Visit note: line integrator, mobile handling

The customer builds glazed demonstration cells for a factory and needs something to carry parts between them. They want a mobile manipulator: a six-axis collaborative arm on a cabinet, carried by a self-driving base that follows code tags on the floor. They will fit their own tools and programs to each site, about 50 machines a year.

**The arm.** 5 kg at the flange, tool included, and 910 mm reach to the wrist centre. Tool face to ISO 9409-1-50-4-M6. Parts are held at 900 mm above the floor, up to 450 mm out from the vehicle's side. It must come back to a point within ±0.1 mm while parked. The vehicle must not rock or creep as the arm works, and nothing may be put down on the floor to steady it.

**The part.** Plastic, 10 mm thick, about 140 x 180 mm, gripped by its faces. One must be able to ride on board.

**The site.** Dry hall, 10 to 35 °C, people walking about. Ramps up to 5%. Travel at 0.8 m/s or more. No wider than 760 mm, no longer than 1,100 mm, and under 1,900 mm high with the arm folded. At most 280 kg, for the covered floor ducts. Station markers stand on the left as you face its front, about 850 mm up.

**Power.** One eight-hour shift, then full again within six hours. The dock gives 30 V DC, 40 A, through two floor contacts 36 mm apart.

**Safety.** They will assess it to ISO 3691-4 and ISO 10218. An emergency stop must be in reach at both ends and where the operator stands. The operator needs a screen, and lamps that show its state from a distance.

**Our side.** We cut, fold, weld, machine and coat in house, and have regular suppliers for mouldings, castings of all kinds, extrusions, printed parts, rubber, springs, gears, electronics and motion parts.

The designer's answer:

**What the stations ask of the arm**

The links give the reach: 430 mm from shoulder to elbow, then 200 + 280 mm to the wrist centre, 910 mm in all. The deck is at 790 mm, and with a 20 mm plate and a 380 mm rise the shoulder is at 1,190 mm. The grip hangs 342 mm below the wrist centre (135 + 9 + 8 + 190). A part at 900 mm therefore puts the wrist at 1,242 mm, almost level with the shoulder, where the arm reaches furthest.

The arm stands at the rear and the console at the front. The 26 kg arm battery lies low at the console end, 620 mm forward of the arm's axis, to balance it.

**Standing still on wheels**

Sprung castors would let the cabinet rock whenever the arm moved. Four 75 mm swivel castors are therefore bolted rigidly to 12 mm steel shelves, 486 by 640 mm apart. Two driven wheels in the middle steer by their speed difference, so the base turns on the spot.

If the driven wheels were rigid too, they would hang in the air at the foot of a ramp. With castor contacts up to 700 mm apart, a 5% ramp leaves a gap of 350 x 0.05 / 2 = 8.75 mm. Each wheel sits on a rocker that swings 5.5° about a pin 102 mm away, which is nearly 10 mm each way. A 195 N spring at 199 mm from the pin gives 195 x 199 / 102 = 380 N on the tyre. Motor and wheel weight bring that to about 445 N.

At rated torque a wheel pulls 15 / 0.08 = 188 N, which needs 313 N of load at a friction of 0.6. The two together pull 375 N, and a 5% ramp takes about 120 N.

The controller holds the tool under 1 m/s and 2 m/s². I estimate that the arm then tips the base with 223 N m, against 319 N m to lift the far castors. It twists the base with about 36 N m, and the braked tyres hold 2 x 445 x 0.36 x 0.25 = 80 N m even if friction drops to 0.36.

**From castor to shoulder**

The chassis is laser-cut S235, welded: a 5 mm floor, two bulkheads and the castor shelves. At 50 a year that needs no tooling. Four 30 mm posts carry the 8 mm top plate directly above the shelves.

The cabinet frame is 40 x 40 x 2 tube, with sleeves where bolts would crush it. Six M8 screws pull the milled aluminium arm plate onto two rails 300 mm apart. Sideways the outer screws are only 210 mm apart, so J2's peak of 300 N m becomes 300 / 0.21 = 1,430 N on two of them.

Two vacuum-formed ABS covers close the base. They are screwed from the sides and slide out from under the cabinet.

**Six joints**

A planetary reducer with 3 arcminutes of backlash would give 0.8 mm at 910 mm. I use strain wave units, whose own crossed rollers carry the next link. Five axes share one pattern: a turned can with a frameless motor, a hollow shaft, a brake and an encoder board.

Usable torque is the lower of the reducer's rating and 0.7 x motor torque x ratio. The loads are my estimates for the arm stretched level with 5 kg.

- **J1 and J2:** 0.7 x 2.4 x 120 = 202 N m, so the reducer's 178 counts. J2 holds 155; J1 carries no weight on a level floor.
- **J3:** 87 N m, against 70.
- **J4:** 22 N m, against about 17, since the tool's lever is the same as at J5.
- **J5:** 0.7 x 0.32 x 44/36 x 80 = 21.9 N m, against 16.9.
- **J6:** 7.8 N m, against 5.4.

The brakes hold 2 x 120 = 240 N m at J2 and 144 at J3.

J5 is different. A size 17 drive is 122 mm long from its output face to its encoder board. Starting at the wrist's side, 39 mm from the middle, it would end 161 mm out, where the forearm now ends at 83. A flat reducer sits in one cheek instead, and a belt drives it from a servo further back. A trunnion with a thin bearing supports the wrist on the other side.

**Links and covers**

Milled from solid, the pedestal alone would start as a 32 kg block. The six links are sand cast in A356, with walls from 4 mm, and only their seats, faces and holes are machined. Two 36 mm ribs inside the pedestal feed its heavy screw ring as it freezes.

The upper arm is an open tub, so that the drives' output screws and the plugs can be reached. Open, it would twist far too easily. A 3 mm lid on sixteen M5 screws closes it into a box, which I put at about 15,000 N m/rad.

Seven covers are printed in PA12, since moulds would serve only 50 or 100 pieces a year.

**Wires through turning joints**

Wires led outside the joints would catch on the cells, so they run through the hollow shafts, inside guide tubes that don't spin with the motors, and at J5 through the trunnion. J1 turns 240° each way over 245 mm of free loom, or 980° a metre; the screened pairs bear 1,000. With so little to spare, their twisting life has to be tested. J6 has too little length for such pairs and gets loose wires only. Each drive has its own loom, and the looms plug together under the covers. Only the camera's data line loops outside, past the elbow.

**A shift's energy, and stopping**

The base has a 25.6 V, 40 Ah pack and the arm one of 120 Ah, 4.1 kWh together. An inverter feeds the arm controller's amplifiers with 230 V through two contactors in series. The dock gives the packs 10 A and 25 A through a regulator that keeps them apart.

Scanners look forward and back. At 1 m/s and 1.3 m/s² the base needs 0.38 m to brake, or 0.63 m with 0.13 m of overhang and 0.12 m of response, within a field of 0.75 m, or 0.8 m at the rear, where a stop button sticks out. Down a 5% ramp that stop takes a friction of 0.64, more than the 0.6 I count on, so there the braking must be limited to 1 m/s², and the speed to 0.8 m/s. Switching edges run round the foot. Stop buttons sit on both noses, on the console and on the rear panel.

**Gripping and parking the part**

The bought gripper closes with 140 N. Nitrile pads at a friction of 0.3 hold 2 x 0.3 x 140 = 84 N. On the deck, four pins leave a 12 mm gap for the 10 mm part, and the gripper comes straight down beside them.

**Building and opening it**

The chassis is fitted out first, then the frame is bolted on and loaded. The deck is equipped on a bench with its electrics hanging below. The arm is built and wired on its own stand and lowered onto two dowels. Two doors and two screwed panels open the cabinet. The rear panel's stop button is wired through the side door. The traction pack lifts out over the rear scanner once the rear cover and its strap are off.

**Check against the brief**

- **Payload 5 kg, reach 910 mm:** met; by my estimated loads every axis is within its rating.
- **Parts 450 mm out at 900 mm height:** met; about 550 mm from the widest point, the marker sensor's bracket.
- **±0.1 mm:** to be tested.
- **No rocking or creeping:** to be tested; it depends on the tool's speed limit and the floor.
- **Tool face, on-board part, markers:** met; four M6 on a 50 mm circle, a nest whose pins and screw heads hold the part on all sides, and a sensor on the left, about 857 mm up.
- **Code tags:** to be tested; the camera reads them through a 48 mm hole, so a question to the buyer: how big are they?
- **Size:** met, 685 x 1,011 x 1,720 mm.
- **280 kg:** met; I estimate 224 kg, and adding up every piece gives nearer 248.
- **0.8 m/s:** met, 1.0 m/s at 120 rpm.
- **5% ramp:** met, 8.75 mm of nearly 10.
- **Eight hours:** not shown yet, and possible only up to 7 km of travel a shift. With 6 W for each of the two flank scanners that it still needs, the load is 362 W, and neither pack can help the other. Down to 20%, the base's bears 102 W over the shift. Its electronics take 2.7 A x 25.6 V = 69 W and its idle driver about 5, which leaves 28 W x 8 h = 224 Wh. I put wheels and brakes on the move at 110 W, so that is 2 hours at 1 m/s. The arm's pack carries 362 - 74 = 288 W at most; 100 Ah would bear only 256, and its 120 Ah bear 307. The 19 W to spare rest on an estimated load: the arm's draw over a shift has to be measured, and the pack enlarged if it is higher. Beyond 7 km the base's pack falls short, so a question to the buyer: how far will it travel in a shift?
- **Recharge in six hours:** met from the 20% at which it docks; 96 Ah / 22 A = 4.4 h for the arm's pack, and 32 / (10 - 2.7 - 0.2) = 4.5 h for the base's with its electronics, its idle driver and the flank scanners on. That leaves 1.5 h for the current to taper off.
- **Dock:** met; the shoes are 36 mm apart and take 35 A.
- **35 °C:** to be tested. At half the fans' rated flow, 350 W warms the air by about 12 K.
- **Screen and lamps:** met; 8.4 inches on the console, and lamps up to 1.3 m above the floor.
- **Emergency stops:** met. The console's also serves the front end. Those on the noses sit only 128 mm above the floor, under the cabinet's overhang, out of a standing person's reach, so the rear panel has one of its own, about 700 mm up.
- **ISO 3691-4 and ISO 10218:** to be assessed.

Weak spots that are still open:

- The flanks aren't scanned. Slow turns, the switching edges and a monitored 250 mm/s for the arm must protect people there. They don't suffice, since the cabinet's corners swing out past the edges and even a slow arm can crush a hand: each flank needs a scanner that stops both turn and arm, with a field that ends short of the station, and room and safety inputs for it have to be found. These scanners aren't in the model below yet, and it can't be released without them.
- The cabinet overhangs the switching edge by more than 70 mm at each end, so only the scanners guard that strip. The cabinet's ends need edges of their own.
- Four unsprung castors want a flat floor. On an uneven one the cabinet rocks under the arm, so a question to the buyer: how flat is the floor at the stations?
- The upper arm's screw bosses are fed only through a 4 mm wall, and some rely on chills in the mould. Trial castings must be cut open there before release.

design.py (build123d, millimetres) builds the pieces and their assembly, and ends with product, the parts list, where each made piece names the folder of its shop programs. Its other words: bodies: what moves as one, the first standing still; joins: how the copies of a body hold; joints: a tree, each at 0 in the pose drawn; stops: copies that meet at the end of a range; couples: gears, screws, belts and cables; rolls: how it runs on the floor; springs: their two ends; order: each copy with the way it comes from, and how far; show: about six seconds of the product at work; along: threaded on before the wire is fixed; yearly: how many are made in a year; spec: the ratings, loads, sizes and flows of such a product; drives: what moves each axis; tools: tool points with their payload; harnesses: wires and cables with their ends, holds and runs, cut to length. Part 1 of 6:

FILE: design.py
"""Mobile manipulator: a 5 kg, 910 mm six-axis collaborative arm on a cabinet, carried by a tag-guided base."""
import functools
import math
from typing import NamedTuple

from build123d import *


# ---------------------------------------------------------------- sizes: screws
PITCH = {3: 0.5, 4: 0.7, 5: 0.8, 6: 1.0, 8: 1.25, 10: 1.5}
CLEAR = {3: 3.4, 4: 4.5, 5: 5.5, 6: 6.6, 8: 9, 10: 11}
CAP_HEAD = {3: 5.5, 4: 7, 5: 8.5, 6: 10, 8: 13, 10: 16}  # ISO 4762
SINK = 2.24  # ISO 10642 head, in screw diameters
LEAD_IN = 0.5  # chamfer on bores, pilots and shaft ends
PILOT_PLAY, WIDE_PLAY = 0.04, 0.14  # come off the spigot; the second in bores over 100, which are milled
BOND_GAP, SEAT_PLAY = 0.05, 0.02  # bonded parts; bearing seats, with a retaining compound that can be pulled apart

# ---------------------------------------------------------------- sizes: arm skeleton
ARM_Y = 300
ARM_PLATE_T = 20
J1_SEAM, J2_HEIGHT, UPPER_ARM, J4_SEAM, FOREARM, WRIST = 270, 380, 430, 200, 280, 135
SIDE = 98  # the upper arm's inner face, from the arm's middle plane
HEADING, J2_POSE, J3_POSE, J6_POSE = 141, -38, 112, -15
J5_POSE = 180 - J2_POSE - J3_POSE
RANGES = {"J1": 240, "J2": 148, "J3": 150, "J4": 200, "J5": 120, "J6": 200}  # each way from the upright arm
J1_HOME = 90  # J1 is at zero when the arm points away from the console
CAST_WALL, CAST_R, COVER_WALL, DRAFT = 4, 3, 2.5, 2

# ---------------------------------------------------------------- sizes: drive cartridges
SEAL_W, SEAM_GAP = 8, 1.5
HUB_RISE = 1 + SEAL_W + SEAM_GAP  # from a reducer's output face to the next link's face
PILOT_DEPTH, HUB_FLOOR = 2, 9
CAN_FLANGE, CAN_WALL, SHAFT_FLANGE, STATOR_RIM = 4, 2.5, 4, 2
BOARD_D, BOARD_HOLE, BOARD_T, BOARD_PCD, BOARD_STAND = 56, 22, 1.6, 39, 12
BOARD_NOTCHES, NOTCH_R = ((90, 6), (-35, 13)), 24.5  # ways for the leads of brake and motor, inside the board's rim: angle and width; the radius of their floor
RING_D, RING_H, RING_LIFT, MAGNET_BORE = 31, 9, 1, 24.5  # encoder ring of sintered NdFeB, 1.3 T; on the thinner shafts it has a steel hub
SENSOR_R = 17  # just outside the ring's rim the field turns evenly in the board's plane: 54 to 58 mT radial, 53 mT tangential; the MA732 needs 40
POST_H, ANCHOR_T, TIE_SIDE = 10, 1.6, 6.5  # tie anchor on its post, and where the bundle lies on it
STAY_W, STAY_T, STAY_SIDE, STAY_TIE = 10, 1.5, 4, 38  # a stay holds the loom on a joint's axis: its leg's distance from the axis, the tie's height
STAY_POSTS, HUB_POST, TUBE_RISE = {"J1": 10, "J4": 40}, 50, {"J1": 32, "J3": 6}  # posts under the stays and under J1's anchor; how far a guide tube runs on, for a longer twist
LEAD_ANGLE, LEAD_HOLE = 45, 5  # the stator's leads leave the can through a grommet
EARTH_ANGLE, EARTH_THREAD, RING_TAG = 25, 7, 0.8  # the can's earth screw; a ring terminal's thickness
EARTH_SCREWS = {3: (8, 6, 0.6), 5: (10, 10, 0.9)}  # length; the captive toothed washer's diameter and its height when tight, DIN 6798 A
BUSH_D, BUSH_SPIGOT, BUSH_BELL, BUSH_PLAY = 25, 3, 3, 0.15  # bell-mouthed bush on each end of a guide tube
BUS_PLUG, BRAKE_PLUG = (-22, 0), (9, 21)  # the board's two sockets
BUS_NETS = ("+24V", "0V", "BACKUP", "A", "B", "SCREEN")  # each encoder takes them in on an odd pin and passes them on at the next


class Reducer(NamedTuple):
    """Hollow strain wave unit; its flange seats on z = 0 and its output looks up."""
    name: str
    ratio: int
    od: float
    flange: float
    pcd: float
    screws: int
    thread: int
    body: float
    depth: float
    out_z: float
    length: float
    bore: float
    shaft: float
    out_d: float
    out_pcd: float
    out_screws: int
    in_d: float
    in_pcd: float
    in_thread: int
    grams: tuple
    nose: float = 1  # the input shaft's end, beyond the output face

    in_z = property(lambda s: s.out_z + s.nose - s.length)


class Drive(NamedTuple):
    """A reducer with the frameless motor, rear bearing, brake and seal that go with it."""
    gear: Reducer
    motor: str
    stator: float
    stack: float
    coil: float  # end winding
    gap_d: float
    rotor_bore: float
    shoulder: float
    motor_grams: tuple
    bearing: tuple  # number, bore, outside, width
    shaft_bore: float
    tube: tuple  # outside, wall
    brake: tuple  # N m, diameter, length, screw circle, thread, grams
    sleeve: float  # the can's pilot in the link
    seal: tuple  # bore, outside
    post: float  # height of the tie post behind the board

    stack_top = property(lambda s: s.gear.in_z - SHAFT_FLANGE - s.gear.in_thread - 3)
    stack_foot = property(lambda s: s.stack_top - s.stack)
    floor = property(lambda s: s.stack_foot - s.coil - 2.5)
    back = property(lambda s: s.floor - s.bearing[3] - 2)
    brake_back = property(lambda s: s.back - s.brake[2])
    board_back = property(lambda s: s.brake_back - BOARD_STAND - BOARD_T)
    shaft_end = property(lambda s: s.brake_back - RING_LIFT - RING_H)
    tail = property(lambda s: s.bearing[1] - 0.5)
    flats = property(lambda s: s.bearing[1] - 1.3)
    lead_z = property(lambda s: s.stack_foot - 3.2)
    can_r = property(lambda s: s.stator / 2 + CAN_WALL)
    face = property(lambda s: s.gear.out_z + HUB_RISE)  # the next link's face
    mouth = property(lambda s: s.face - SEAM_GAP)
    ring_foot = property(lambda s: -CAN_FLANGE - 3 * s.gear.thread - 2)  # underside of the link's screw ring


GEAR_32 = Reducer("hollow strain wave reducer on crossed rollers, high-torque size 32, 120 to 1, 178 N m", 120, od=147, flange=11, pcd=132, screws=12, thread=5, body=115, depth=32.5, out_z=25,
                  length=65.5, bore=36, shaft=44, out_d=97, out_pcd=72, out_screws=12, in_d=54, in_pcd=45, in_thread=4, grams=(3060, 900, 400))
GEAR_25 = Reducer("hollow strain wave reducer on crossed rollers, high-torque size 25, 120 to 1, 87 N m", 120, od=115, flange=9, pcd=102, screws=12, thread=4, body=90, depth=27.5, out_z=21,
                  length=55.5, bore=29, shaft=35, out_d=76, out_pcd=57, out_screws=12, in_d=42, in_pcd=35.5, in_thread=3, grams=(1428, 420, 200))
GEAR_17 = Reducer("hollow strain wave reducer on crossed rollers, size 17, 80 to 1, 22 N m", 80, od=84, flange=7, pcd=74, screws=12, thread=3, body=64, depth=28.5, out_z=20,
                  length=56.5, bore=19, shaft=24, out_d=54, out_pcd=40, out_screws=12, in_d=32, in_pcd=25.5, in_thread=3, grams=(680, 200, 120))
GEAR_14 = Reducer("hollow strain wave reducer on crossed rollers, size 14, 100 to 1, 7.8 N m", 100, od=74, flange=7, pcd=64, screws=8, thread=3, body=54, depth=26, out_z=19,
                  length=52.5, bore=14, shaft=18, out_d=45, out_pcd=34, out_screws=8, in_d=27, in_pcd=20.5, in_thread=3, grams=(483, 142, 74))
GEAR_FLAT = Reducer("flat strain wave reducer on crossed rollers, size 20, 80 to 1, 24 N m", 80, od=90, flange=7, pcd=80, screws=12, thread=3, body=70, depth=6, out_z=18,
                    length=30, bore=19, shaft=24, out_d=58, out_pcd=40, out_screws=12, in_d=32, in_pcd=25.5, in_thread=3, grams=(470, 240, 60), nose=-1)

DRIVES = {
    32: Drive(GEAR_32, "frameless AC servo motor 85 x 23, bore 28, 200 V, 2.8 A, 2.4 N m", stator=85, stack=23, coil=5.5, gap_d=63, rotor_bore=28, shoulder=34, motor_grams=(460, 260),
              bearing=(6805, 25, 37, 7), shaft_bore=21, tube=(19, 1), brake=(2, 70, 24, 58, 4, 480), sleeve=121, seal=(135, 155), post=20),
    25: Drive(GEAR_25, "frameless AC servo motor 70 x 18, bore 28, 200 V, 1.6 A, 1.25 N m", stator=70, stack=18, coil=5, gap_d=51, rotor_bore=28, shoulder=29.6, motor_grams=(270, 150),
              bearing=(6805, 25, 37, 7), shaft_bore=21, tube=(19, 1), brake=(1.2, 70, 24, 58, 4, 460), sleeve=94, seal=(105, 125), post=20),
    17: Drive(GEAR_17, "frameless AC servo motor 50 x 14, bore 18, 200 V, 0.9 A, 0.42 N m", stator=50, stack=14, coil=4, gap_d=35, rotor_bore=18, shoulder=19.6, motor_grams=(112, 70),
              bearing=(6803, 17, 26, 5), shaft_bore=13.5, tube=(12, 1), brake=(0.5, 45, 15, 38, 3, 120), sleeve=68, seal=(90, 106), post=15),
    14: Drive(GEAR_14, "frameless AC servo motor 40 x 10, bore 13, 200 V, 0.5 A, 0.125 N m", stator=40, stack=10, coil=3.5, gap_d=25.5, rotor_bore=13, shoulder=14.6, motor_grams=(70, 30),
              bearing=(6801, 12, 21, 5), shaft_bore=8.5, tube=(7, 0.5), brake=(0.2, 45, 15, 38, 3, 120), sleeve=58, seal=(63, 78), post=10),
}
HUBS = {32: (166, 18, 12, 5, 52), 17: (104, 16, 8, 4, 32)}  # output hubs of J1 and J4: rim, its height, radial screws, their thread, tie post radius

# ---------------------------------------------------------------- sizes: arm links
FOOT, FOOT_T, FOOT_R, FOOT_HOLES, FOOT_PIN, FOOT_BORE = 210, 14, 22, 160, (92, 58), 184
FOOT_SLOT = 8, 6.05  # one dowel places the foot by its round hole; the other clocks it in a slot that points at the first: length and width
PEDESTAL_D, PEDESTAL_FOOT_D = 186, 196
FEED_RIBS, FEED_RIB_W, FEED_RIB_BORE, FEED_RIB_R = 2, 36, 148, 2.5  # inside the pedestal, they feed its screw ring from the seal's rim as it freezes; their bore as cast
HATCH_Z, HATCH_D, HATCH_LID, HATCH_T, HATCH_SCREWS = 78, 84, 112, 4, (21, 35)  # at the back, for the plugs and the J1 board; screws: angle and rise
BACKUP, BACKUP_Y, POCKET_WALL = (34, 17, 45), 84, 2  # the encoders' 2CR5 pack, in a pocket inside the lid
SHOULDER_BARREL = [(79, -97), (86, 20), (84, SIDE - SEAM_GAP)]  # radius and place of rear rim, crown and mouth
SHOULDER_NECK = [(PEDESTAL_D / 2, J1_SEAM - J2_HEIGHT), (86, -55), (66, 0)]
ELBOW_BARREL = [(66, -76), (74, 15), (70, SIDE - SEAM_GAP)]
FOREARM_D = 122
ELBOW_NECK = [(62, 0), (63, 100), (FOREARM_D / 2, J4_SEAM - SEAM_GAP)]
BLEND_R, BARREL_WALL = 16, 4.5
CAP_DEPTH, CAP_RIM, CAP_RIM_H, CAP_SCREWS, COVER_SEAT = 36, 13, 12, 4, 5
CAP_THREAD, COVER_THREAD, BOSS_THREAD, TRUNNION_THREAD = 7, 8, 9, 10  # depths
ARM_HUB_R, ARM_WAIST, ARM_DEPTH, ARM_CROWN, ARM_SPLIT = (87, 73), 120, 42, 32, 215
ARM_BOSSES = [(-78, 0), (30, 72), (30, -72), (185, 54), (185, -54), (245, 51), (245, -51), (405, 60), (405, -60), (494, 0)]
ARM_LID, ARM_LID_T, ARM_LID_INSET = (42, 394), 3, 3.2  # a bolted lid under the covers makes the tub a closed box, of 15,000 N m/rad in torsion: from and to
LID_SCREW_X, LID_SCREW_INSET, LID_THREAD = (58, 92, 128, 215, 275, 308, 343, 378), 10.5, 11
ARM_BOSS_W = 11  # the screw bosses of lid and covers; slim, so that they freeze soon after the wall
LOOP_SOCKET, SOCKET_THREAD = (150, -14), (12, 1)  # the camera cable's socket on the upper arm
ARM_RIBS, ARM_RIB_H, ARM_POSTS, ARM_EARTHS = (110, 215, 325), 17, (75, 365), (175,)  # pads for the tie posts and the earth screw
FOREARM_ROWS = [(0, 122, 122, 60.5), (22, 122, 122, 60.5), (48, 121, 130, 57), (74, 119, 148, 50), (100, 117, 162, 44), (126, 116, 166, 42)]  # place, height, width, corner
FORK_GAP, FORK_ROOT, CHEEK, COVER_TIP, J5_OUT = 88, (54, 94), 63, 45, 39
FOREARM_SCREWS = [(x, z) for x in (-30, 30) for z in (104,)] + [(x, z) for x in (-43, 43) for z in (228,)]
MOTOR_WINDOW, FOREARM_POST, SHORT_POST, FOREARM_EARTHS = 62, (TIE_SIDE, 214), 5, [(-36, 176), (32, 172)]
BELT_TEETH, BELT_PITCH, BELT_SPAN, BELT_W, BELT_Y = {"motor": 36, "reducer": 44}, 3, 135, 6, 69.5  # HTD 390-3M-6
SERVO, SERVO_PILOT, SERVO_PCD, SERVO_PLATE, SERVO_SLOTS = (40, 62), 30, 46, (86, 48, 2.5), 74
SERVO_SHAFT, SERVO_SPACER = (8, 25, 3.5), (56, 10)  # the stock shaft: diameter, length, flat; the spacer sets the motor back, so that it ends under the cover
SERVO_BRAKE, SERVO_LEADS = (45, 15), 50  # the brake on the motor's back carries an encoder board like the other axes'; the leads' distance from the flange
WRIST_D, WRIST_NOSE_D, WRIST_TAIL, WRIST_BOSS_D, WRIST_WALL_Y = 74, 86, 42, 66, 33
J5_BEARING, TRUNNION = (40, 52, 7), (76, 54, 65, 32)  # trunnion: flange, pilot, screw circle, bore
FLANGE_T, FLANGE_PCD, FLANGE_RECESS, FLANGE_PIN = 9, 50, 31.5, 6  # ISO 9409-1-50-4-M6; the centring bore is whole, and free for 8
J6_HUB_T, J6_HUB_FLOOR, J6_HUB_RECESS, J6_HUB_THREAD = 10, 5, 41, 6  # the hub under the flange hides the reducer's screws and the guide bush
FLANGE_SPIGOT, FLANGE_SCREW_SEAT = 1.5, 5

# ---------------------------------------------------------------- sizes: tool
ADAPTER_H, ADAPTER_BORE = 9, 26
TOOL_PLATE = (-70, 210, 70, 8)  # from, to, width, thickness
GRIPPER_X, GRIPPER, GRIPPER_HOLES = 120, (64, 96, 110), (44, 70)
JAW, JAW_Y, JAW_STROKE, JAW_SPARE = (30, 16, 22), 23, 12, 3  # from the grip, each jaw opens by 12 and could close by 3 more
FINGER, FINGER_HOLES = (30, 8, 92), 16
FINGER_PAD, PAD_Y = (18, 26, 2), 68
CAMERA_X, CAMERA, CAMERA_HOLES = -54, (30, 44, 36), 30
TOOL_POST = (50, TIE_SIDE)
WEDGE_T = 10
WEDGE = [(98, 190), (150, 190), (204, 30), (214, 30), (240, 190), (240, 212), (98, 212)]  # the carried part, from the tool plate's underside

# ---------------------------------------------------------------- sizes: base
BASE_W, BASE_L, BASE_R = 636, 800, 66
BAND_Z, BAND_T, BUMPER, BAND_STEP = (34, 90), 3, (8, 18), (420, 16, 6)  # the band steps down across the nose: width, depth, corner
EDGE_SOCKET = (70, 8, 12)  # the bumper is a switching edge; its M8 socket: place, diameter, length; 9 stand inside the band, and the plug takes 7
SHELL_TOP, SHELL_WALL, SHELL_DRAFT, SHELL_EDGE, SHELL_OPENING, OPENING_R, HALF_GAP = 258, 3, 3, 42, 450, 20, 1
SCANNER_SLOT, LIGHT_Z, LIGHT_LEG, LIGHT_T, LIGHT_HOLE = (300, 34), (145, 169), 40, 4, 10
BASE_STOP = (-185, 128)
KNOB, KNOB_RISE, KNOB_HOLE = (28, 26, 48), 22, 35  # the isolator's knob: diameter, from and to; its height on the isolator; its hole in the cover
PLATE_T, THICK_T, SHELF_T = 5, 8, 12  # the chassis' plate thicknesses
FLOOR_Z, BAY_X, BAY_Y, BAY_END, BAY_H = 30, 135, 125, 335, 110  # three-bay chassis
BULKHEAD_X, BULKHEAD_TOP, TIE_BAR, CABLE_WAY = 285, 200, 10, (160, 155)
CASTOR_AT, POST_AT, POST_D, POST_SPIGOT = (243, 320), (200, 200), 30, 16
COVER_LUG, COVER_LUG_Y = 32, (165, 275)  # screwed from the sides, the covers slide out from under the cabinet
TOP_PLATE, TOP_WINDOW, CABINET_BOLTS = (490, 470), (330, 310), (240, 380)
BAND_LUG, BAND_SCREW_Z, BAND_SCREW_X, BAND_SCREW_Y = (44, 44), 63, 110, 112
WHEEL_D, WHEEL_W, WHEEL_RIM, TRACK = 160, 50, 130, 500
ROCKER_X, ROCKER_T, ROCKER_TAIL, ROCKER_TIP = 208, 12, 24, 136
PIVOT_Y, PIVOT_Z, PIN_D, ROCKER_SWING = -102, 45, 16, 5.5  # the wheel rises and drops by 10, enough for the foot of a 6% ramp
# The tyre runs between the rocker's two bushes, which stand 68 apart: wheel load and peak drive press them with under 3 MPa, and their play moves the tail by 0.2 in a slot that leaves 1.5.
BOSS_X, BOSS_D, BOSS_SPIGOT, ROCKER_EYE = (200, 280), 30, 26, 20  # the boss that is welded into the rocker: from and to; the eye's radius
PIVOT_BUSH, PIVOT_FLOAT, PIN_HEAD = (18, 12, 24, 1), 0.3, 19  # outside, length, flange and its thickness; end float each way
GEARMOTOR, GEARMOTOR_PILOT, GEARMOTOR_PCD, AXLE, KEY = (84, 156), 50, 70, (20, 15, 40), (6, 28, 2.8)  # axle: diameter, shoulder, hub length
# 195 N of spring loads each wheel with 445 N, and with 310 N at full drop. Its rated pull of 190 N takes 80 N off, and needs 315 N at a friction of 0.6.
SPRING_Y, SPRING, SPRING_COILS, SPRING_CUP, CUP_THREAD = 97, (3.5, 36, 82, 136), 12, (38, 3, 8), 11  # wire, outside, fitted and free length
BRACKET_T, BRACKET_W, BRACKET_H, BRACKET_HOLES = 4, 50, 38, (28, 26)
POWER_BOARD, POWER_BOARD_HOLES, POWER_BOARD_Y = (76, 56), (68, 48), 92
OUTLETS, POWER_INLET, POWER_OUTLET = 8, (-29, 9.5), (-7, -17)  # pin 1 of its two sockets
CHARGER_AT, CHARGER, CHARGER_HOLES = (92, 340), (60, 70, 14), 56
STRAP_W, STRAP_T, STRAP_FOOT, EAR, EAR_T, SOCKET_H = 30, 2, 26, 14, 3, 5
BRAKE_LEVER = (8, 40, 18)  # the hand lever of a wheel's brake: diameter, length, from the motor's end

# ---------------------------------------------------------------- sizes: cabinet
CABINET_W, CABINET_L, CABINET_Z, DECK_Z, DECK_T = 550, 960, 270, 790, 3
TUBE, TUBE_WALL, TUBE_R = 40, 2, 4
SLEEVE = (CLEAR[8], 14)  # bore and outside; sleeves keep the bolts from crushing the rails
RIVET_BUSH = {3: (5.5, 7.9, 3.2), 4: (6.7, 9.5, 3.8), 5: (7.9, 11.1, 4.4)}  # threads for sheet: hole, body, its height
RIVET_NUT = {4: (6, 10), 5: (7, 12)}  # threads for tube: hole, length
POST_X, POST_Y, FRAME_H = (CABINET_W - TUBE) / 2, (CABINET_L - TUBE) / 2, DECK_Z - DECK_T - CABINET_Z
RAIL_SCREWS, PANEL_SCREWS = (-390, -130, 130, 390), (-170, 0, 170)
PANEL_T, PANEL_H, PANEL_LAP, PANEL_FOLD, PANEL_SCREW_IN = 1.5, 431, 16, 12, 8
FRONT_LOCK, SIDE_LOCK, HINGE_Z, FILTER_AT, FILTER = (197, 185), (-402, -70), 130, (-100, 145), (106, 92)
HINGE_R, DOOR_SWING, WELD_PLAY = 5, 209, 0.6  # play that outlasts welding
HANDLE_AT, HANDLE_SPAN, FAN_AT = (-415, 40), 96, [(-110, 130), (110, 130)]
REAR_STOP = (196, 170)  # on the rear panel, at hand height
GROMMET, FLOOR_GROMMET, EARTH_AT, MOUNT = (40, 32), (-75, -45), (130, -150), (25, 6)  # hole and bore; tie mount
EDGE_TRIM, EDGE_TRIM_Z, FAN_GUARD_T = (90, 8, 1.5), 560, 1  # length, grip and wall
TRAY_T, ARM_RAIL_Y, ARM_PLATE, ARM_BOLT_X, ARM_SOCKET = 2, 160, (270, 336), 105, (134, 121, 108)  # arm socket: flange, screw circle, opening
ARM_SOCKET_X = {"motors": -17, "signals": 30}
BREAKER_RISE, BREAKER_SHAFT, HANDLE_PLATE, HANDLE_D, HANDLE_STEM, PADLOCK = 92, 5, (66, 6), 46, 14, (7, 20)  # the arm pack's switch in the right panel; padlock: hole and its height
AERIAL_AT, AERIAL, AERIAL_STUD = (200, 380), (48, 20), (12, 1, 12)  # behind the console; stud: thread, pitch, length
SHELF_Y, SHELF, SHELF_H = 205, (464, 400), 125
PLATE_Y, EQUIPMENT_PLATE, DIN_Z, DIN_RAIL, PLATE_EARTH = -285, (450, 235), 680, (-135, 215), (185, 60)
CONSOLE_W, CONSOLE_FRONT, CONSOLE_BACK, CONSOLE_H, CONSOLE_LEAN, CONSOLE_T = 470, -420, -40, 250, 19, 2
CONSOLE_SCREWS = [(x, y) for x in (-190, 190) for y in (CONSOLE_FRONT + 17, CONSOLE_BACK - 17)]
DECK_OPENING = (-80, -345, 280, 70)  # under the console
SCREEN_AT, SCREEN, SCREEN_CUTOUT, SCREEN_GLASS = (98, 133), (241, 194), (227, 176), (160, 124)
BUTTON_HOLE, LEGEND = 22.3, (60, 0.5)  # the yellow disc behind the stop buttons of console and rear panel
RELEASE_AT, SELECTOR_AT, GUARD_H = (-150, 190), (-100, 190), 20  # on the console's back: the brake release button, sunk in its guard, and the key that picks its axis
CONSOLE_STOP, START_AT, RESET_AT, KEY_AT = (-82, 90), (-148, 142), (-148, 82), (-82, 182)
COLUMN_D, COLUMN_AT, COLUMN_BODY, COLUMN_FOOT, LENS_H, COLUMN_CAP = 40, (-230, -450), 135, 20, 63, 9
MAST_AT, MAST_H, MAST_HOLES, MAST_THREAD, MAST_BORE, MAST_BOX = (-185, 100), 260, 29, 12, 12, (80, 74, 4)
COLUMN_LEAD_D = 6.4
SNAP_BUSH = {MAST_BORE: (10, 15), COLUMN_LEAD_D: (4.8, 8)}  # for the deck's cable holes: bore and head
MAST_DOUBLER, NEST_SPIGOT = 96, 14  # sized for a hand's push at the top
NEST_AT, NEST, NEST_PINS, NEST_PIN = (-200, 320), (60, 190, 12), (28, 64), (16, 170)
NEST_PINS_Y, NEST_LIFT = -29, 190  # the pins stand round the part's tall end, and the gripper comes straight down beside them
SIDE_SENSOR_Y, SIDE_BRACKET = 445, (-195, -262, -358, 44, 56)  # foot, riser, tip, rise, width


class Unit(NamedTuple):
    """A bought box that stands on z = 0. ears: the axis that its mounting flanges lie on; sockets: plug, place on the box, way out."""
    sold_as: str
    size: tuple
    finish: str
    grams: int
    ears: str
    sockets: dict


TOP, FRONT, BACK, LEFT, RIGHT = (0, 0, 1), (0, -1, 0), (0, 1, 0), (-1, 0, 0), (1, 0, 0)
UNITS = {
    "Traction battery": Unit("LiFePO4 battery 25.6 V 40 Ah with BMS protection, thermistor, RS-485 charge gauge, 30 A main fuse and 15 A charge fuse", (266, 156, 112), "blue plastic", 9000, "",
                             {"main": ("XT60", (70, -35, 112), TOP), "charge": ("XT60", (70, 5, 112), TOP), "gauge": ("Micro-Fit 3", (-70, 5, 112), TOP)}),
    "Base isolator": Unit("battery isolator 40 A, 2 poles, padlockable, with fused outlets of 5 A and 1 A", (50, 76, 52), "grey plastic", 260, "x",
                          {"in": ("XT60", (0, 26, 52), TOP), "out": ("XT60", (0, 0, 52), TOP), "aux": ("XT30", (0, -26, 52), TOP), "release": ("Micro-Fit 2", (-25, 22, 43), LEFT)}),
    "Charge regulator": Unit("charge regulator 30 V, separate outputs of 10 A and 25 A, each blocking reverse current", (70, 110, 45), "black anodised aluminium", 600, "y",
                             {"in": ("XT90", (-12, 35, 45), TOP), "traction": ("XT30", (-12, -5, 45), TOP), "arm": ("XT60", (-12, -35, 45), TOP)}),
    "Wheel driver": Unit("dual brushless servo driver 24 V, 2 x 30 A peak, safe stop 1, safe torque off, safe speed and direction over CANopen Safety, brake outputs", (116, 116, 50), "black anodised aluminium", 900, "y",
                         {"power": ("XT60", (30, -10, 50), TOP), "left": ("Mini-Fit 2x3", (-28, 35, 50), TOP), "right": ("Mini-Fit 2x3", (28, 35, 50), TOP), "ctl": ("Micro-Fit 2x5", (-30, -25, 50), TOP),
                          "left encoder": ("Micro-Fit 2x3", (-28, 15, 50), TOP), "right encoder": ("Micro-Fit 2x3", (28, 15, 50), TOP)}),
    "Navigation computer": Unit("fanless vehicle computer with gyro, CAN, two RS-485 ports and I/O, 24 V 25 W", (116, 116, 60), "grey paint", 1200, "y",
                                {"io": ("Micro-Fit 2x9", (25, -10, 60), TOP), "lan": ("RJ45", (-30, 35, 60), TOP)}),
    "Floor camera": Unit("floor code camera with ring light and hood, 24 V 6 W, RS-485", (56, 56, 110), "black paint", 380, "y", {"io": ("Micro-Fit 2x3", (0, 0, 110), TOP)}),
    "Safety scanner": Unit("safety laser scanner, 270 degrees, 5 m, 24 V 6 W, two OSSD outputs, a pair of field select inputs, warning output", (80, 80, 95), "black plastic", 800, "x",
                           {"io": ("Micro-Fit 2x4", (0, 25, 95), TOP)}),
    "Arm battery": Unit("LiFePO4 battery 25.6 V 120 Ah with BMS protection, thermistor and RS-485 charge gauge", (400, 190, 200), "black plastic", 26400, "",
                        {"main": ("SB175", (-120, 95, 60), BACK), "gauge": ("Micro-Fit 3", (-170, 95, 170), BACK)}),
    "Battery breaker": Unit("battery isolator with 63 A breaker, 24 V undervoltage release, extension shaft and padlockable door handle, fused 7.5 A outlet and fused 30 A charge inlet", (80, 90, 104), "grey plastic", 800, "y",
                            {"in": ("SB175", (-40, 0, 60), LEFT), "out": ("SB175", (40, 0, 60), RIGHT), "aux": ("Mini-Fit 2", (15, 0, 104), TOP), "charge": ("XT60", (-18, 0, 104), TOP),
                             "release": ("Micro-Fit 2", (-18, 28, 104), TOP)}),
    "Inverter": Unit("sine inverter 24 V to 230 V, 1500 W, with a second, fused outlet, remote on and off, insulation monitor and thermal cut-out", (180, 260, 85), "red anodised aluminium", 4200, "x",
                     {"dc": ("SB175", (55, -130, 55), FRONT), "ac": ("pluggable 5.08 5", (-40, -130, 55), FRONT), "remote": ("pluggable 3.81 2", (-72, -130, 55), FRONT)}),
    "Arm controller": Unit("robot controller with six servo amplifiers, braking resistor, monitored standstill and speed, brake release by axis, separate control supply and 24 V 4 A for brakes and tool, 230 V 1 kVA, "
                           "with option cards for the tool: an IO-Link master and a single-pair Ethernet port with power over the pair",
                           (430, 425, 100), "#2c2d30 paint", 12500, "x",
                           {"motors": ("heavy-duty 19", (-160, -212.5, 50), FRONT), "signals": ("M23 17", (170, -212.5, 50), FRONT), "mains": ("pluggable 5.08 3", (100, -212.5, 60), FRONT),
                            "control": ("pluggable 5.08 2", (65, -212.5, 60), FRONT), "stop": ("pluggable 3.81 11", (15, -212.5, 60), FRONT), "lan": ("RJ45", (-60, -212.5, 60), FRONT)}),
    "Side sensor": Unit("station marker sensor, 24 V 2 W", (56, 48, 36), "black plastic", 140, "x", {"io": ("Micro-Fit 3", (0, 24, 22), BACK)}),
    "Converter": Unit("DIN rail DC converter, 18 to 32 V in, 24 V 5 A out", (40, 90, 90), "grey plastic", 420, "rail", {"io": ("pluggable 5.08 4", (0, -45, 50), FRONT)}),
    "Router": Unit("DIN rail wireless router with four ports and an aerial socket, 24 V 6 W", (36, 90, 70), "black plastic", 300, "rail",
                   {"io": ("pluggable 3.81 2", (0, -45, 45), FRONT), "aerial": ("SMA", (0, 45, 20), BACK), **{port: ("RJ45", (0, 21 * k - 31.5, 70), TOP) for k, port in enumerate(("base", "arm", "plc", "screen"))}}),
    "PLC": Unit("DIN rail PLC, 24 V 8 W, 8 inputs, 8 outputs, RS-485, Ethernet", (90, 90, 70), "#2c2d30 plastic", 450, "rail", {"io": ("Micro-Fit 2x11", (0, -45, 45), FRONT), "lan": ("RJ45", (20, -25, 70), TOP)}),
    "Safety controller": Unit("DIN rail safety controller, two-channel, with CANopen Safety and two inputs for 8.2 kohm switching edges, 24 V 5 W", (45, 90, 90), "yellow plastic", 300, "rail",
                              {"io": ("Micro-Fit 2x12", (0, -45, 50), FRONT), "guards": ("Micro-Fit 2x9", (0, -45, 76), FRONT)}),
    "Contactor": Unit("DIN rail safety contactor, 2 poles 230 V 12 A, mirror contact, 24 V coil", (45, 78, 85), "grey plastic", 380, "rail",
                      {"io": ("pluggable 3.81 4", (0, -39, 50), FRONT), "poles": ("pluggable 5.08 4", (0, 0, 85), TOP)}),
}
SOCKET_SIZES = {"SB175": (56, 26), "heavy-duty 19": (73, 43), "Micro-Fit 2x12": (40, 14), "Micro-Fit 2x11": (37, 14), "Micro-Fit 2x9": (31, 14), "pluggable 3.81 11": (46, 14), "RJ45": (16, 14)}  # all others are 24 x 14
ROUND_SOCKETS = {"M23 17": 23, "SMA": 6.35}
FLOOR_UNITS = {"Traction battery": (0, 208), "Wheel driver": (66, -208), "Navigation computer": (-66, -208), "Floor camera": (0, 0)}
SHELF_UNITS = {"Base isolator": (185, -322), "Charge regulator": (243, 285)}
SCANNER_Y = 350  # each looks out through its cover's slot, over 146 degrees
TRAY_UNITS = {"Arm battery": (0, -320), "Battery breaker": (20, -95), "Inverter": (0, 235)}
BATTERY_STRAPS, TRACTION_STRAP_Y, BATTERY_STOP, STOP_HOLES, BATTERY_PAD = (-50, 50), 255, (100, 16), 70, (120, 60, 2)
RAIL_UNITS = [("Converter", -112), ("Router", -66), ("PLC", 4), ("Safety controller", 78), ("Contactor", 134), ("Contactor", 188)]
CABINET_BOARD_X = -178

# ---------------------------------------------------------------- sizes: heavy swivel castor 75, as sold
CASTOR_D = 75  # wheel diameter
CASTOR_W = 32  # tread width
CASTOR_H = 100  # total height, floor to plate top
CASTOR_PL = 100  # plate length
CASTOR_PW = 85  # plate width
CASTOR_PT = 4  # plate thickness
CASTOR_HX = 80  # bolt holes apart, along the plate's length
CASTOR_HY = 60  # bolt holes apart, along its width
CASTOR_HOLE = 9  # bolt hole
CASTOR_OFF = 30  # axle behind the swivel axis
CASTOR_HUB = 36  # hub length, between the fork's legs
CASTOR_AXLE = 10  # axle bolt
CASTOR_T = 4  # fork sheet thickness
CASTOR_RACE = 56  # diameter of the swivel bearing
CASTOR_RH = 9  # height of the swivel bearing

# ---------------------------------------------------------------- sizes: emergency stop button, as sold
STOP_D = 22  # threaded body in the hole
STOP_COLLAR = 29.5  # collar diameter
STOP_COLLAR_H = 11  # collar height
STOP_HEAD = 40  # mushroom head diameter
STOP_HEAD_H = 19  # head height
STOP_RISE = 39  # head's top above the panel, without a key
STOP_TRAVEL = 5  # travel to the latch
STOP_KEY_D = 0  # lock barrel in the head, 0 for twist release
STOP_PANEL = 2  # panel thickness that it is drawn for
STOP_MAX_PANEL = 5  # thickest panel
STOP_NUT = 29  # fixing ring diameter
STOP_NUT_H = 6  # fixing ring height
STOP_DEEP = 47  # depth behind the panel's front, without solder tabs
STOP_BLOCK_W = 10  # width of one contact block
STOP_BLOCK_L = 38  # length of the contact blocks
STOP_BLOCKS = 2  # contact blocks side by side
STOP_SCREW = 5.5  # head of a terminal screw, turned from behind (0: solder tabs)
STOP_TERM_W = 0  # solder tab's width (0: screw terminals)
STOP_TERM_T = 0  # solder tab's thickness
STOP_TERM_L = 0  # solder tab's length

# ---------------------------------------------------------------- sizes: cam lock, as sold
LOCK_D = 19  # barrel's thread
LOCK_FLAT = 16  # barrel across its two flats
LOCK_L = 16  # barrel length under the head
LOCK_HEAD = 23  # head diameter
LOCK_HEADH = 2.5  # head height
LOCK_PLUG = 13  # plug diameter
LOCK_AF = 22  # nut across flats
LOCK_NUT = 3  # nut thickness
LOCK_DOOR = 2  # door thickness that the nut is drawn for
LOCK_CAM = 35  # cam length from the plug's axis
LOCK_CAMW = 16  # cam width
LOCK_CAMT = 2  # cam thickness
LOCK_OFFSET = 0  # cam's tip stands back from its root by; turned over, it stands forward
LOCK_SCREW = 8  # cam screw's head, across flats
LOCK_KEYW = 7.5  # key blade width
LOCK_KEYL = 16  # key blade length in the plug

# ---------------------------------------------------------------- sizes: fan 92, as sold
FAN_S = 92  # side of the square frame
FAN_T = 25  # depth of the frame
FAN_P = 82.5  # pitch of the four screw holes
FAN_HOLE = 4.3  # screw hole
FAN_FL = 4  # thickness of each of the two flanges
FAN_BORE = 88.2  # air duct's inner diameter
FAN_HUB = 37  # rotor hub's diameter
FAN_BLADES = 7  # blades
FAN_ARMS = 4  # struts that hold the motor
FAN_ARM = 3  # depth of the struts
FAN_WIRE = 1.4  # lead's outer diameter


# ================================================================ shared features
UP, DOWN = (Align.CENTER, Align.CENTER, Align.MIN), (Align.CENTER, Align.CENTER, Align.MAX)
FLIP, LATERAL, FAR_SIDE = Rot(180, 0, 0), Rot(-90, 0, 0), Rot(90, 0, 0)  # z turned to -z, +y and -y


def polar(r, angle):
    return r * math.cos(math.radians(angle)), r * math.sin(math.radians(angle))


def circle(pcd, count, start=0):
    """Points on a bolt circle."""
    return [polar(pcd / 2, start + 360 * k / count) for k in range(count)]


def grid(x, y):
    """The four corners of a centred rectangle."""
    return [(i * x / 2, j * y / 2) for i, j in ((1, 1), (-1, 1), (-1, -1), (1, -1))]


def moved(points, centre):
    return [(x + centre[0], y + centre[1]) for x, y in points]


def radial(r, z, count):
    """Places round a rim, each with its z pointing outward."""
    return [Rot(0, 0, 360 * (k + 0.5) / count) * Pos(r, 0, z) * Rot(0, 90, 0) for k in range(count)]


def chamfered(corners):
    """A closed outline (radius, z); a third number is the chamfer at that corner."""
    points = []
    for k, corner in enumerate(corners):
        here = Vector(corner[:2])
        ways = [(Vector(corners[n % len(corners)][:2]) - here).normalized() * corner[2] for n in (k - 1, k + 1)] if len(corner) > 2 else [Vector()]
        points += [((here + way).X, (here + way).Y) for way in ways]
    return points


def turned(outline):
    """The outline (radius, z) revolved about z."""
    with BuildPart(mode=Mode.PRIVATE) as part:
        with BuildSketch(Plane.XZ):
            Polygon(*outline, align=None)
        revolve(axis=Axis.Z)
    return part.part


def rounded(corners):
    """Like turned; a third number is the radius of that corner."""
    with BuildPart(mode=Mode.PRIVATE) as part:
        with BuildSketch(Plane.XZ) as side:
            Polygon(*[corner[:2] for corner in corners], align=None)
            for r, z, radius in (corner for corner in corners if len(corner) > 2):
                fillet(side.vertices().sort_by_distance((r, z))[0], radius)
        revolve(axis=Axis.Z)
    return part.part


def hole(d, depth, point=True):
    """A drilled hole, down from z = 0; a blind one ends in the drill's point."""
    return turned([(0, 0), (d / 2, 0), (d / 2, -depth), (0, -depth - 0.3 * d * point)])


def tapped(m, depth):
    """A blind thread, down from z = 0, drilled two pitches deeper."""
    core = (m - PITCH[m]) / 2
    end = depth + 2 * PITCH[m]
    return turned([(0, 0), (m / 2, 0), (m / 2, -depth), (core, -depth), (core, -end), (0, -end - 0.6 * core)])


def sunk(m, depth):
    """A clearance hole with the countersink of ISO 10642."""
    head, r = SINK * m / 2, CLEAR[m] / 2
    return turned([(0, 1), (head + 1, 1), (r, r - head), (r, -depth), (0, -depth)])


def at(points, z=0, frame=Location()):
    return [frame * Pos(x, y, z) for x, y in points]


def each(places, shape):
    return [place * shape for place in places]


# ================================================================ standard parts
def make_screw(kind, m, length):
    """ISO 4762 cap, ISO 7380 button or ISO 10642 countersunk screw."""
    tip = [(m / 2, 0.12 * m - length), (0.38 * m, -length), (0, -length)]
    head = {"Cap": [(0, m), (CAP_HEAD[m] / 2 - 0.08 * m, m), (CAP_HEAD[m] / 2, 0.9 * m), (CAP_HEAD[m] / 2, 0), (m / 2, 0)],
            "Button": [(0, 0.55 * m), (0.42 * m, 0.55 * m), (0.8 * m, 0.3 * m), (0.95 * m, 0.08 * m), (0.95 * m, 0), (m / 2, 0)],
            "Countersunk": [(0, 0), (SINK * m / 2, 0), (m / 2, (1 - SINK) * m / 2)]}[kind]
    with BuildPart() as screw:
        add(turned(head + tip))
        with BuildSketch(Plane.XY.offset(head[0][1])):
            RegularPolygon((0.4 if kind == "Cap" else 0.31) * m, 6, major_radius=False)
        extrude(amount=-0.4 * m, mode=Mode.SUBTRACT)
    return screw.part


def make_earth_screw(m):
    """Its toothed washer lies on z = 0."""
    length, washer, high = EARTH_SCREWS[m]
    with BuildPart() as screw:
        with BuildSketch():
            Circle(washer / 2)
            with PolarLocations(washer / 2, 9):
                Rectangle(0.5 * m, 0.15 * m, mode=Mode.SUBTRACT)
        extrude(amount=high)
        add(Pos(0, 0, high) * make_screw("Button", m, length))
    return screw.part


def make_ring(bore, outside, width):
    """Washer, bush, spacer or bearing ring, standing on z = 0."""
    with BuildPart() as ring:
        Cylinder(outside / 2, width, align=UP)
        Hole(bore / 2)
    return ring.part


def make_bearing_ring(sizes, which):
    bore, outside, width = sizes
    split = bore + 0.32 * (outside - bore)
    return make_ring(split + 0.6, outside, width) if which == "outer" else make_ring(bore, split, width)


def make_set_screw(m, length):
    with BuildPart() as screw:
        add(turned(chamfered([(0, 0), (m / 2, 0), (m / 2, -length, 0.12 * m), (0, -length)])))
        with BuildSketch():
            RegularPolygon(m / 4, 6, major_radius=False)
        extrude(amount=-0.6 * m, mode=Mode.SUBTRACT)
    return screw.part


def make_dowel(d, length):
    with BuildPart() as pin:
        Cylinder(d / 2, length, align=UP)
        chamfer(pin.edges().filter_by(GeomType.CIRCLE), LEAD_IN)
    return pin.part


def make_standoff(height):
    with BuildPart() as post:
        with BuildSketch():
            RegularPolygon(5.5 / 2, 6, major_radius=False)
        extrude(amount=height)
        Cylinder(1.5, 6, align=DOWN)
        with Locations((0, 0, height)):
            Hole(1.5, min(7, height - 1))
    return post.part


def make_tie_anchor():
    with BuildPart() as anchor:
        with BuildSketch():
            with Locations((0, 3.5)):
                RectangleRounded(8, TIE_SIDE + 5, 1.5, align=(Align.CENTER, Align.MAX))
            Circle(1.6, mode=Mode.SUBTRACT)
            with Locations((0, 2.4 - TIE_SIDE)):
                Rectangle(4.4, 1.8, mode=Mode.SUBTRACT)
        extrude(amount=ANCHOR_T)
    return anchor.part


def make_tie_mount():
    side, high = MOUNT
    with BuildPart() as mount:
        Box(side, side, 2, align=UP)
        Box(11, 7, high, align=UP)
        with Locations((0, 0, 2)):
            Box(6, side, 2.2, align=UP, mode=Mode.SUBTRACT)
    return mount.part


# ================================================================ drive cartridges
def make_reducer_housing(g):
    with BuildPart() as case:
        with Locations((0, 0, -g.depth)):
            Cylinder(g.body / 2, g.depth + g.out_z - PILOT_DEPTH - 1, align=UP)
        chamfer(case.edges().filter_by(GeomType.CIRCLE), 0.8)
        Cylinder(g.od / 2, g.flange, align=UP)
        with PolarLocations(g.pcd / 2, g.screws):
            Hole(g.thread / 2 + 0.25)
        with Locations((0, 0, 2)):  # the output turns in here, on its crossed rollers
            Cylinder(g.out_d / 2 + 0.45, g.out_z, align=UP, mode=Mode.SUBTRACT)
        Hole(g.shaft / 2 + 0.45)
    return case.part


def make_reducer_output(g):
    with BuildPart() as disc:
        with Locations((0, 0, 2.3)):
            Cylinder(g.out_d / 2, g.out_z - 2.3, align=UP)
        chamfer(disc.edges().filter_by(GeomType.CIRCLE), LEAD_IN)
        with Locations((0, 0, g.out_z)):
            with PolarLocations(g.out_pcd / 2, g.out_screws):
                Hole(g.thread / 2, g.thread + 6)
            Cylinder(g.shaft / 2 + 2.5, 2, mode=Mode.SUBTRACT)  # seat of the shaft's seal
        Hole(g.shaft / 2 + 0.45)
    return disc.part


def make_reducer_input(g):
    with BuildPart() as shaft:
        with Locations((0, 0, g.in_z)):
            Cylinder(g.shaft / 2, g.length, align=UP)
            Cylinder(g.in_d / 2, -g.depth - 0.4 - g.in_z, align=UP)
            with PolarLocations(g.in_pcd / 2, 6):
                Hole(g.in_thread / 2, 5.5)
        Hole(g.bore / 2)
        chamfer(shaft.faces().sort_by(Axis.Z)[-1].edges(), LEAD_IN)
    return shaft.part


def make_stator(d):
    with BuildPart() as stator:
        with Locations((0, 0, d.stack / 2)):
            Cylinder(d.stator / 2 - STATOR_RIM, d.stack + 2 * d.coil)  # potted end windings
            Hole(d.gap_d / 2 + 1.3)
        with BuildSketch():
            Circle(d.stator / 2)
            Circle(d.gap_d / 2, mode=Mode.SUBTRACT)
            with PolarLocations(d.gap_d / 2, 12):
                Rectangle(2.4, 1.2, mode=Mode.SUBTRACT)  # slot mouths
        extrude(amount=d.stack)
    return stator.part


def make_rotor(d):
    with BuildPart() as rotor:
        with BuildSketch(Plane.XY.offset(-2)):
            Circle(d.gap_d / 2 - 0.6)
            Circle(d.rotor_bore / 2, mode=Mode.SUBTRACT)
            with PolarLocations(d.gap_d / 2 - 0.6, 10):
                Rectangle(4, 0.6, mode=Mode.SUBTRACT)  # between the magnets
        extrude(amount=d.stack + 4)
    return rotor.part


def can_outline(d):
    g, sleeve = d.gear, (d.sleeve - (WIDE_PLAY if d.sleeve > 100 else PILOT_PLAY)) / 2
    body, stator, coil, seat = (g.body + PILOT_PLAY) / 2, (d.stator + BOND_GAP) / 2, d.stator / 2 - 1, (d.bearing[2] + SEAT_PLAY) / 2
    step, lip = -g.depth - 1, d.back + 1.5
    return chamfered([(body, 0, LEAD_IN), (g.od / 2, 0, LEAD_IN), (g.od / 2, -CAN_FLANGE, LEAD_IN), (sleeve, -CAN_FLANGE), (sleeve, step - 3, 1), (d.can_r, step - 3), (d.can_r, d.back, LEAD_IN),
                      (seat - 1.5, d.back), (seat - 1.5, lip), (seat, lip), (seat, d.floor, LEAD_IN), (coil, d.floor), (coil, d.stack_foot), (stator, d.stack_foot), (stator, step, LEAD_IN), (body, step)])


def lead_place(d):
    """Where the stator's leads leave the can; z points outward."""
    return Rot(0, 0, LEAD_ANGLE) * Pos(d.can_r, 0, d.lead_z) * Rot(0, 90, 0)


def earth_place(d):
    """The can's earth screw, in the rim of its bearing plate; z points outward and x toward the board."""
    return Rot(0, 0, EARTH_ANGLE) * Pos(d.can_r, 0, (d.floor + d.back) / 2) * Rot(0, 90, 0)


def make_motor_can(d):
    with BuildPart() as can:
        add(turned(can_outline(d)))
        with PolarLocations(d.gear.pcd / 2, d.gear.screws):
            Hole(CLEAR[d.gear.thread] / 2)
        with Locations((0, 0, d.back)):
            with PolarLocations(d.brake[3] / 2, 3, 60):
                Hole(d.brake[4] / 2, d.floor - d.back + 2)
        add([lead_place(d) * hole(LEAD_HOLE, 2 * CAN_WALL, False), earth_place(d) * tapped(3, EARTH_THREAD)], mode=Mode.SUBTRACT)
    return can.part


def shaft_outline(d):
    g, bore = d.gear, d.shaft_bore / 2
    pilot, rim, web = g.in_d / 2 + 0.01, g.in_d / 2 + 2.5, g.in_z - SHAFT_FLANGE
    seat, journal, tail, past = (d.rotor_bore - BOND_GAP) / 2, (d.bearing[1] - SEAT_PLAY) / 2, (d.tail - BOND_GAP) / 2, d.floor - d.bearing[3] - 0.5
    return chamfered([(pilot, g.in_z + 3, LEAD_IN), (rim, g.in_z + 3, LEAD_IN), (rim, web, LEAD_IN), (d.shoulder / 2, web), (d.shoulder / 2, d.stack_top + 2), (seat, d.stack_top + 2), (seat, d.floor),
                      (journal, d.floor), (journal, past), (tail, past - 0.5), (tail, d.shaft_end, 0.3), (bore, d.shaft_end), (bore, g.in_z), (pilot, g.in_z)])


def make_rotor_shaft(d):
    with BuildPart() as shaft:
        add(turned(shaft_outline(d)))
        with Locations((0, 0, d.gear.in_z)):
            with PolarLocations(d.gear.in_pcd / 2, 6):
                Hole(CLEAR[d.gear.in_thread] / 2, SHAFT_FLANGE)
        with Locations((0, 0, d.back)):  # two flats drive the brake disc and the encoder ring
            with GridLocations(0, d.flats + 4, 1, 2):
                Box(d.tail, 4, d.back - d.shaft_end, align=DOWN, mode=Mode.SUBTRACT)
    return shaft.part


def flatted_bore(tail, flats):
    with BuildSketch(mode=Mode.PRIVATE) as bore:
        Circle(tail / 2)
        Rectangle(tail, flats + BOND_GAP, mode=Mode.INTERSECT)
    return bore.sketch


def make_brake_body(d):
    """Friction flange, three sleeves, armature and coil body; z points away from the motor."""
    _, outside, length, pcd, m, _ = d.brake
    with BuildPart() as body:
        Cylinder(outside / 2, length, align=UP)
        with Locations((0, 0, 2)):
            Cylinder(outside / 2, 3, align=UP, mode=Mode.SUBTRACT)
        with PolarLocations(pcd / 2, 3, 60):
            Cylinder(m / 2 + 1.2, length, align=UP)
            Hole(CLEAR[m] / 2)
        with Locations((0, 0, length)):
            with PolarLocations(BOARD_PCD / 2, 3):
                Hole(1.5, 7.5)
        Hole(d.tail / 2 + 1)
    return body.part


def make_brake_disc(d):
    with BuildPart() as disc:
        with BuildSketch(Plane.XY.offset(2.1)):
            Circle(d.brake[3] / 2 - d.brake[4] / 2 - 2)
            add(flatted_bore(d.tail, d.flats), mode=Mode.SUBTRACT)
        extrude(amount=2.8)
    return disc.part

def make_encoder_ring(tail, flats):
    with BuildPart() as ring:
        with BuildSketch():
            Circle(RING_D / 2)
            add(flatted_bore(tail, flats), mode=Mode.SUBTRACT)
        extrude(amount=RING_H)
    return ring.part


def make_encoder_board():
    with BuildPart() as board:
        with BuildSketch():
            Circle(BOARD_D / 2)
            for angle, wide in BOARD_NOTCHES:
                with Locations(Rot(0, 0, angle) * Pos(NOTCH_R, 0)):
                    RectangleRounded(8, wide, 1.5, align=(Align.MIN, Align.CENTER), mode=Mode.SUBTRACT)
            add(pierce(([(0, 0)], BOARD_HOLE), (circle(BOARD_PCD, 3), 3.2)), mode=Mode.SUBTRACT)
        extrude(amount=BOARD_T)
    return board.part


def make_lead_grommet():
    r = LEAD_HOLE / 2
    return turned(chamfered([(r - 0.7, 0.8, 0.4), (r + 1, 0.8), (r + 1, 0), (r + 0.03, 0), (r + 0.03, -CAN_WALL - 1, 0.3), (r - 0.7, -CAN_WALL - 1)]))


def tube_floor(d):
    """The face of the output link that the guide tube stands out of."""
    return d.gear.out_z + (J6_HUB_FLOOR if d is DRIVES[14] else HUB_FLOOR)


def tube_top(d, axis):
    return tube_floor(d) + BUSH_SPIGOT + TUBE_RISE.get(axis, 0)


def tube_length(d, axis):
    return math.floor(2 * (tube_top(d, axis) - d.board_back) - 1) / 2  # half a millimetre of end play


def make_guide_tube(d, axis):
    """Lines the spinning bore, so that the wires touch nothing fast. It is bonded to the output link, and turns in a bush in the encoder board."""
    return make_ring(d.tube[0] - 2 * d.tube[1], d.tube[0], tube_length(d, axis))


def bush_outline(d):
    """The flange stands on z = 0; the slant from the first point to the last is the chord of the bell mouth."""
    bore, seat, spigot = d.tube[0] / 2 - d.tube[1], (d.tube[0] + BUSH_PLAY) / 2, (BOARD_HOLE - BUSH_PLAY) / 2
    return chamfered([(bore + BUSH_BELL, BUSH_BELL), (BUSH_D / 2, BUSH_BELL, LEAD_IN), (BUSH_D / 2, 0), (spigot, 0), (spigot, -BUSH_SPIGOT, 0.3), (seat, -BUSH_SPIGOT, 0.3), (seat, 0), (bore, 0)])


def make_guide_bush(d):
    outline = bush_outline(d)
    with BuildPart() as bush:
        with BuildSketch(Plane.XZ):
            with BuildLine():
                Polyline(*outline)
                RadiusArc(outline[-1], outline[0], BUSH_BELL)
            make_face()
        revolve(axis=Axis.Z)
    return bush.part


STAY_HOLES = BOARD_PCD / 2, HUBS[17][4]  # for J1's post and for J4's
STAY_PROFILE = [(STAY_SIDE, STAY_TIE + 6), (STAY_SIDE, 0), (STAY_HOLES[1] + 5, 0)], STAY_T, STAY_T


def make_loom_stay():
    with BuildPart() as stay:
        add(folded(*STAY_PROFILE, STAY_W))
        with Locations([(x, 0) for x in STAY_HOLES]):
            Hole(CLEAR[3] / 2)
        with BuildSketch(Plane.YZ.offset(STAY_SIDE)):  # a waist for the tie
            add(pierce(([(s * (STAY_W / 2 + 1), STAY_TIE) for s in (1, -1)], 5)))
        extrude(amount=STAY_T, mode=Mode.SUBTRACT)
    return stay.part


def make_lip_seal(d):
    bore, outside = d.seal[0] / 2, d.seal[1] / 2
    return turned([(outside, 0), (outside, SEAL_W), (bore + 1, SEAL_W), (bore, 3), (bore, 2), (bore + 2, 1.5), (bore + 2.5, SEAL_W - 2), (outside - 1.5, SEAL_W - 2), (outside - 1.5, 0)])


def seat_steps(d):
    """The bores that a link has for a cartridge: diameter and floor, from the mouth down."""
    return [(d.seal[1], d.mouth - SEAL_W), (d.seal[1] - 3, -CAN_FLANGE), (d.sleeve, d.ring_foot - 4)]


def seat_depth(d):
    return {3: 7, 4: 9, 5: 11.5}[d.gear.thread]


def cartridge_seat(d):
    with BuildPart(mode=Mode.PRIVATE) as seat:
        (seal, shoulder), (relief, floor), (sleeve, foot) = seat_steps(d)
        add(turned([(0, d.mouth), (seal / 2 + LEAD_IN, d.mouth), (seal / 2, d.mouth - LEAD_IN), (seal / 2, shoulder), (relief / 2, shoulder), (relief / 2, floor),
                    (sleeve / 2 + LEAD_IN, floor), (sleeve / 2, floor - LEAD_IN), (sleeve / 2, foot), (0, foot)]))
        add(each(at(circle(d.gear.pcd, d.gear.screws), floor), tapped(d.gear.thread, seat_depth(d))))
    return seat.part


def output_steps(g, tube):
    """What lies on a reducer's output, from the tube's bore out to the pilot's mouth, with z = 0 on the output face."""
    pilot, relief = (g.out_d + PILOT_PLAY) / 2, g.shaft / 2 + 1
    return [(tube / 2, 2), (relief, 2), (relief, 0), (pilot, 0), (pilot, -PILOT_DEPTH, LEAD_IN)]


def hub_outline(size):
    d, (rim, high, *_) = DRIVES[size], HUBS[size]
    journal, rim, top, tube = d.seal[0] / 2, (rim - WIDE_PLAY) / 2, HUB_RISE + high, d.tube[0] + BOND_GAP
    return chamfered([*output_steps(d.gear, tube), (journal, -PILOT_DEPTH, 1), (journal, HUB_RISE), (rim, HUB_RISE, LEAD_IN), (rim, top, 1), (rim - 10, top, LEAD_IN),
                      (rim - 10, HUB_RISE + 5), (journal - 6, HUB_RISE + 5), (journal - 9, HUB_FLOOR), (tube / 2, HUB_FLOOR, LEAD_IN)])


def hub_screws(size, r, z=0):
    return radial(r, z + HUBS[size][1] / 2, HUBS[size][2])


def make_output_hub(size):
    g, (rim, _, _, m, post) = DRIVES[size].gear, HUBS[size]
    with BuildPart() as hub:
        add(turned(hub_outline(size)))
        with PolarLocations(g.out_pcd / 2, g.out_screws):
            Hole(CLEAR[g.thread] / 2)
        with Locations((0, -post)):
            Hole(1.5)
        add(each(hub_screws(size, rim / 2, HUB_RISE), hole(m, 10.5, False)), mode=Mode.SUBTRACT)
    return hub.part


def hub_socket(size, outside):
    """The bore and countersunk holes with which a link sits on an output hub; z = 0 at the link's face."""
    rim, high, _, m, _ = HUBS[size]
    with BuildPart(mode=Mode.PRIVATE) as socket:
        add(turned([(0, 0), (rim / 2 + LEAD_IN, 0), (rim / 2, LEAD_IN), (rim / 2, high), (0, high)]))
        add(each(hub_screws(size, outside / 2 - 0.5), sunk(m, 12)))
    return socket.part


# ================================================================ arm castings and covers
@functools.cache
def pedestal_skin():
    with BuildPart(mode=Mode.PRIVATE) as skin:
        with BuildSketch():
            RectangleRounded(FOOT, FOOT, FOOT_R)
        extrude(amount=FOOT_T, taper=DRAFT)
        with Locations((0, 0, FOOT_T)):
            Cone(PEDESTAL_FOOT_D / 2, PEDESTAL_D / 2, J1_SEAM - SEAM_GAP - FOOT_T, align=UP)
        fillet([e for e in skin.edges().filter_by(GeomType.CIRCLE) if abs(e.radius - PEDESTAL_FOOT_D / 2) < 0.01], 5)
    return skin.part


def pedestal_room():
    d = DRIVES[32]
    ring, seat, lip = J1_SEAM - d.face + d.ring_foot, J1_SEAM - d.face - CAN_FLANGE + 2.5, J1_SEAM - SEAM_GAP - SEAL_W - 3
    wall = PEDESTAL_D / 2 - CAST_WALL - 0.5
    with BuildPart(mode=Mode.PRIVATE) as room:
        add(rounded([(0, 0), (FOOT_BORE / 2, 0), (FOOT_BORE / 2, FOOT_T - 4), (PEDESTAL_FOOT_D / 2 - CAST_WALL, FOOT_T + 4), (PEDESTAL_D / 2 - CAST_WALL + 1, ring - 4, CAST_R),
                     (PEDESTAL_D / 2 - CAST_WALL - 5, ring + 2, CAST_R), (d.gear.pcd / 2 + 6, ring), (d.sleeve / 2 - 3, ring), (d.sleeve / 2 - 3, seat), (wall, seat, CAST_R),
                     (wall, lip - 8, CAST_R), (d.seal[1] / 2 - 4, lip), (0, lip)]))
        with BuildSketch(Plane.XY.offset(seat)):
            with PolarLocations(wall, FEED_RIBS):
                Rectangle(wall / 2, FEED_RIB_W)
            Circle(FEED_RIB_BORE / 2, mode=Mode.SUBTRACT)
        extrude(amount=lip - seat, mode=Mode.SUBTRACT)
        flanks = [face for face in room.faces().filter_by(GeomType.PLANE) if abs(face.normal_at().Z) < 0.01]
        fillet([e for face in flanks for e in face.edges() if math.hypot(e.center().X, e.center().Y) > FEED_RIB_BORE / 2 + 1], FEED_RIB_R)
    return room.part


def foot_pins():
    return [FOOT_PIN, (-FOOT_PIN[0], -FOOT_PIN[1])]


def foot_slot():
    with BuildSketch(mode=Mode.PRIVATE) as slot:
        with Locations(foot_pins()[1]):
            SlotOverall(*FOOT_SLOT, rotation=math.degrees(math.atan2(FOOT_PIN[1], FOOT_PIN[0])))
    return slot.sketch


HATCH = Pos(0, PEDESTAL_FOOT_D / 2, HATCH_Z) * LATERAL
BACKUP_SEAT = Pos(0, BACKUP_Y, HATCH_Z - BACKUP[2] / 2 - 5)


def pedestal_r(z):
    return (PEDESTAL_FOOT_D + (PEDESTAL_D - PEDESTAL_FOOT_D) * (z - FOOT_T) / (J1_SEAM - SEAM_GAP - FOOT_T)) / 2


def hatch_screws(lift=0):
    return [Rot(0, 0, 90 + angle) * Pos(pedestal_r(HATCH_Z + rise) + lift, 0, HATCH_Z + rise) * Rot(0, 90, 0) for angle, rise in grid(2 * HATCH_SCREWS[0], 2 * HATCH_SCREWS[1])]


def make_pedestal_lid():
    with BuildPart() as lid:
        add(turned([(pedestal_r(z) + lift, z) for lift, z in ((0.03, FOOT_T), (HATCH_T, FOOT_T), (HATCH_T, 2 * HATCH_Z), (0.03, 2 * HATCH_Z))]))
        with Locations(HATCH):
            Cylinder(HATCH_LID / 2, HATCH_LID, mode=Mode.INTERSECT)
        with Locations(hatch_screws(HATCH_T + 1)):
            CounterBoreHole(CLEAR[3] / 2, 3.3, 2, 2 * HATCH_T)
        wide, thick, high = BACKUP
        with Locations(BACKUP_SEAT * Pos(0, 1.5, -POCKET_WALL)):
            Box(wide + 2 * POCKET_WALL + 0.6, thick + 2 * POCKET_WALL + 3.6, high - 8, align=UP)
        with Locations(BACKUP_SEAT):
            Box(wide + 0.6, thick + 0.6, high, align=UP, mode=Mode.SUBTRACT)
    return lid.part


def make_backup_battery():
    with BuildPart() as pack:
        with BuildSketch():
            RectangleRounded(*BACKUP[:2], 6)
        extrude(amount=BACKUP[2])
    return pack.part
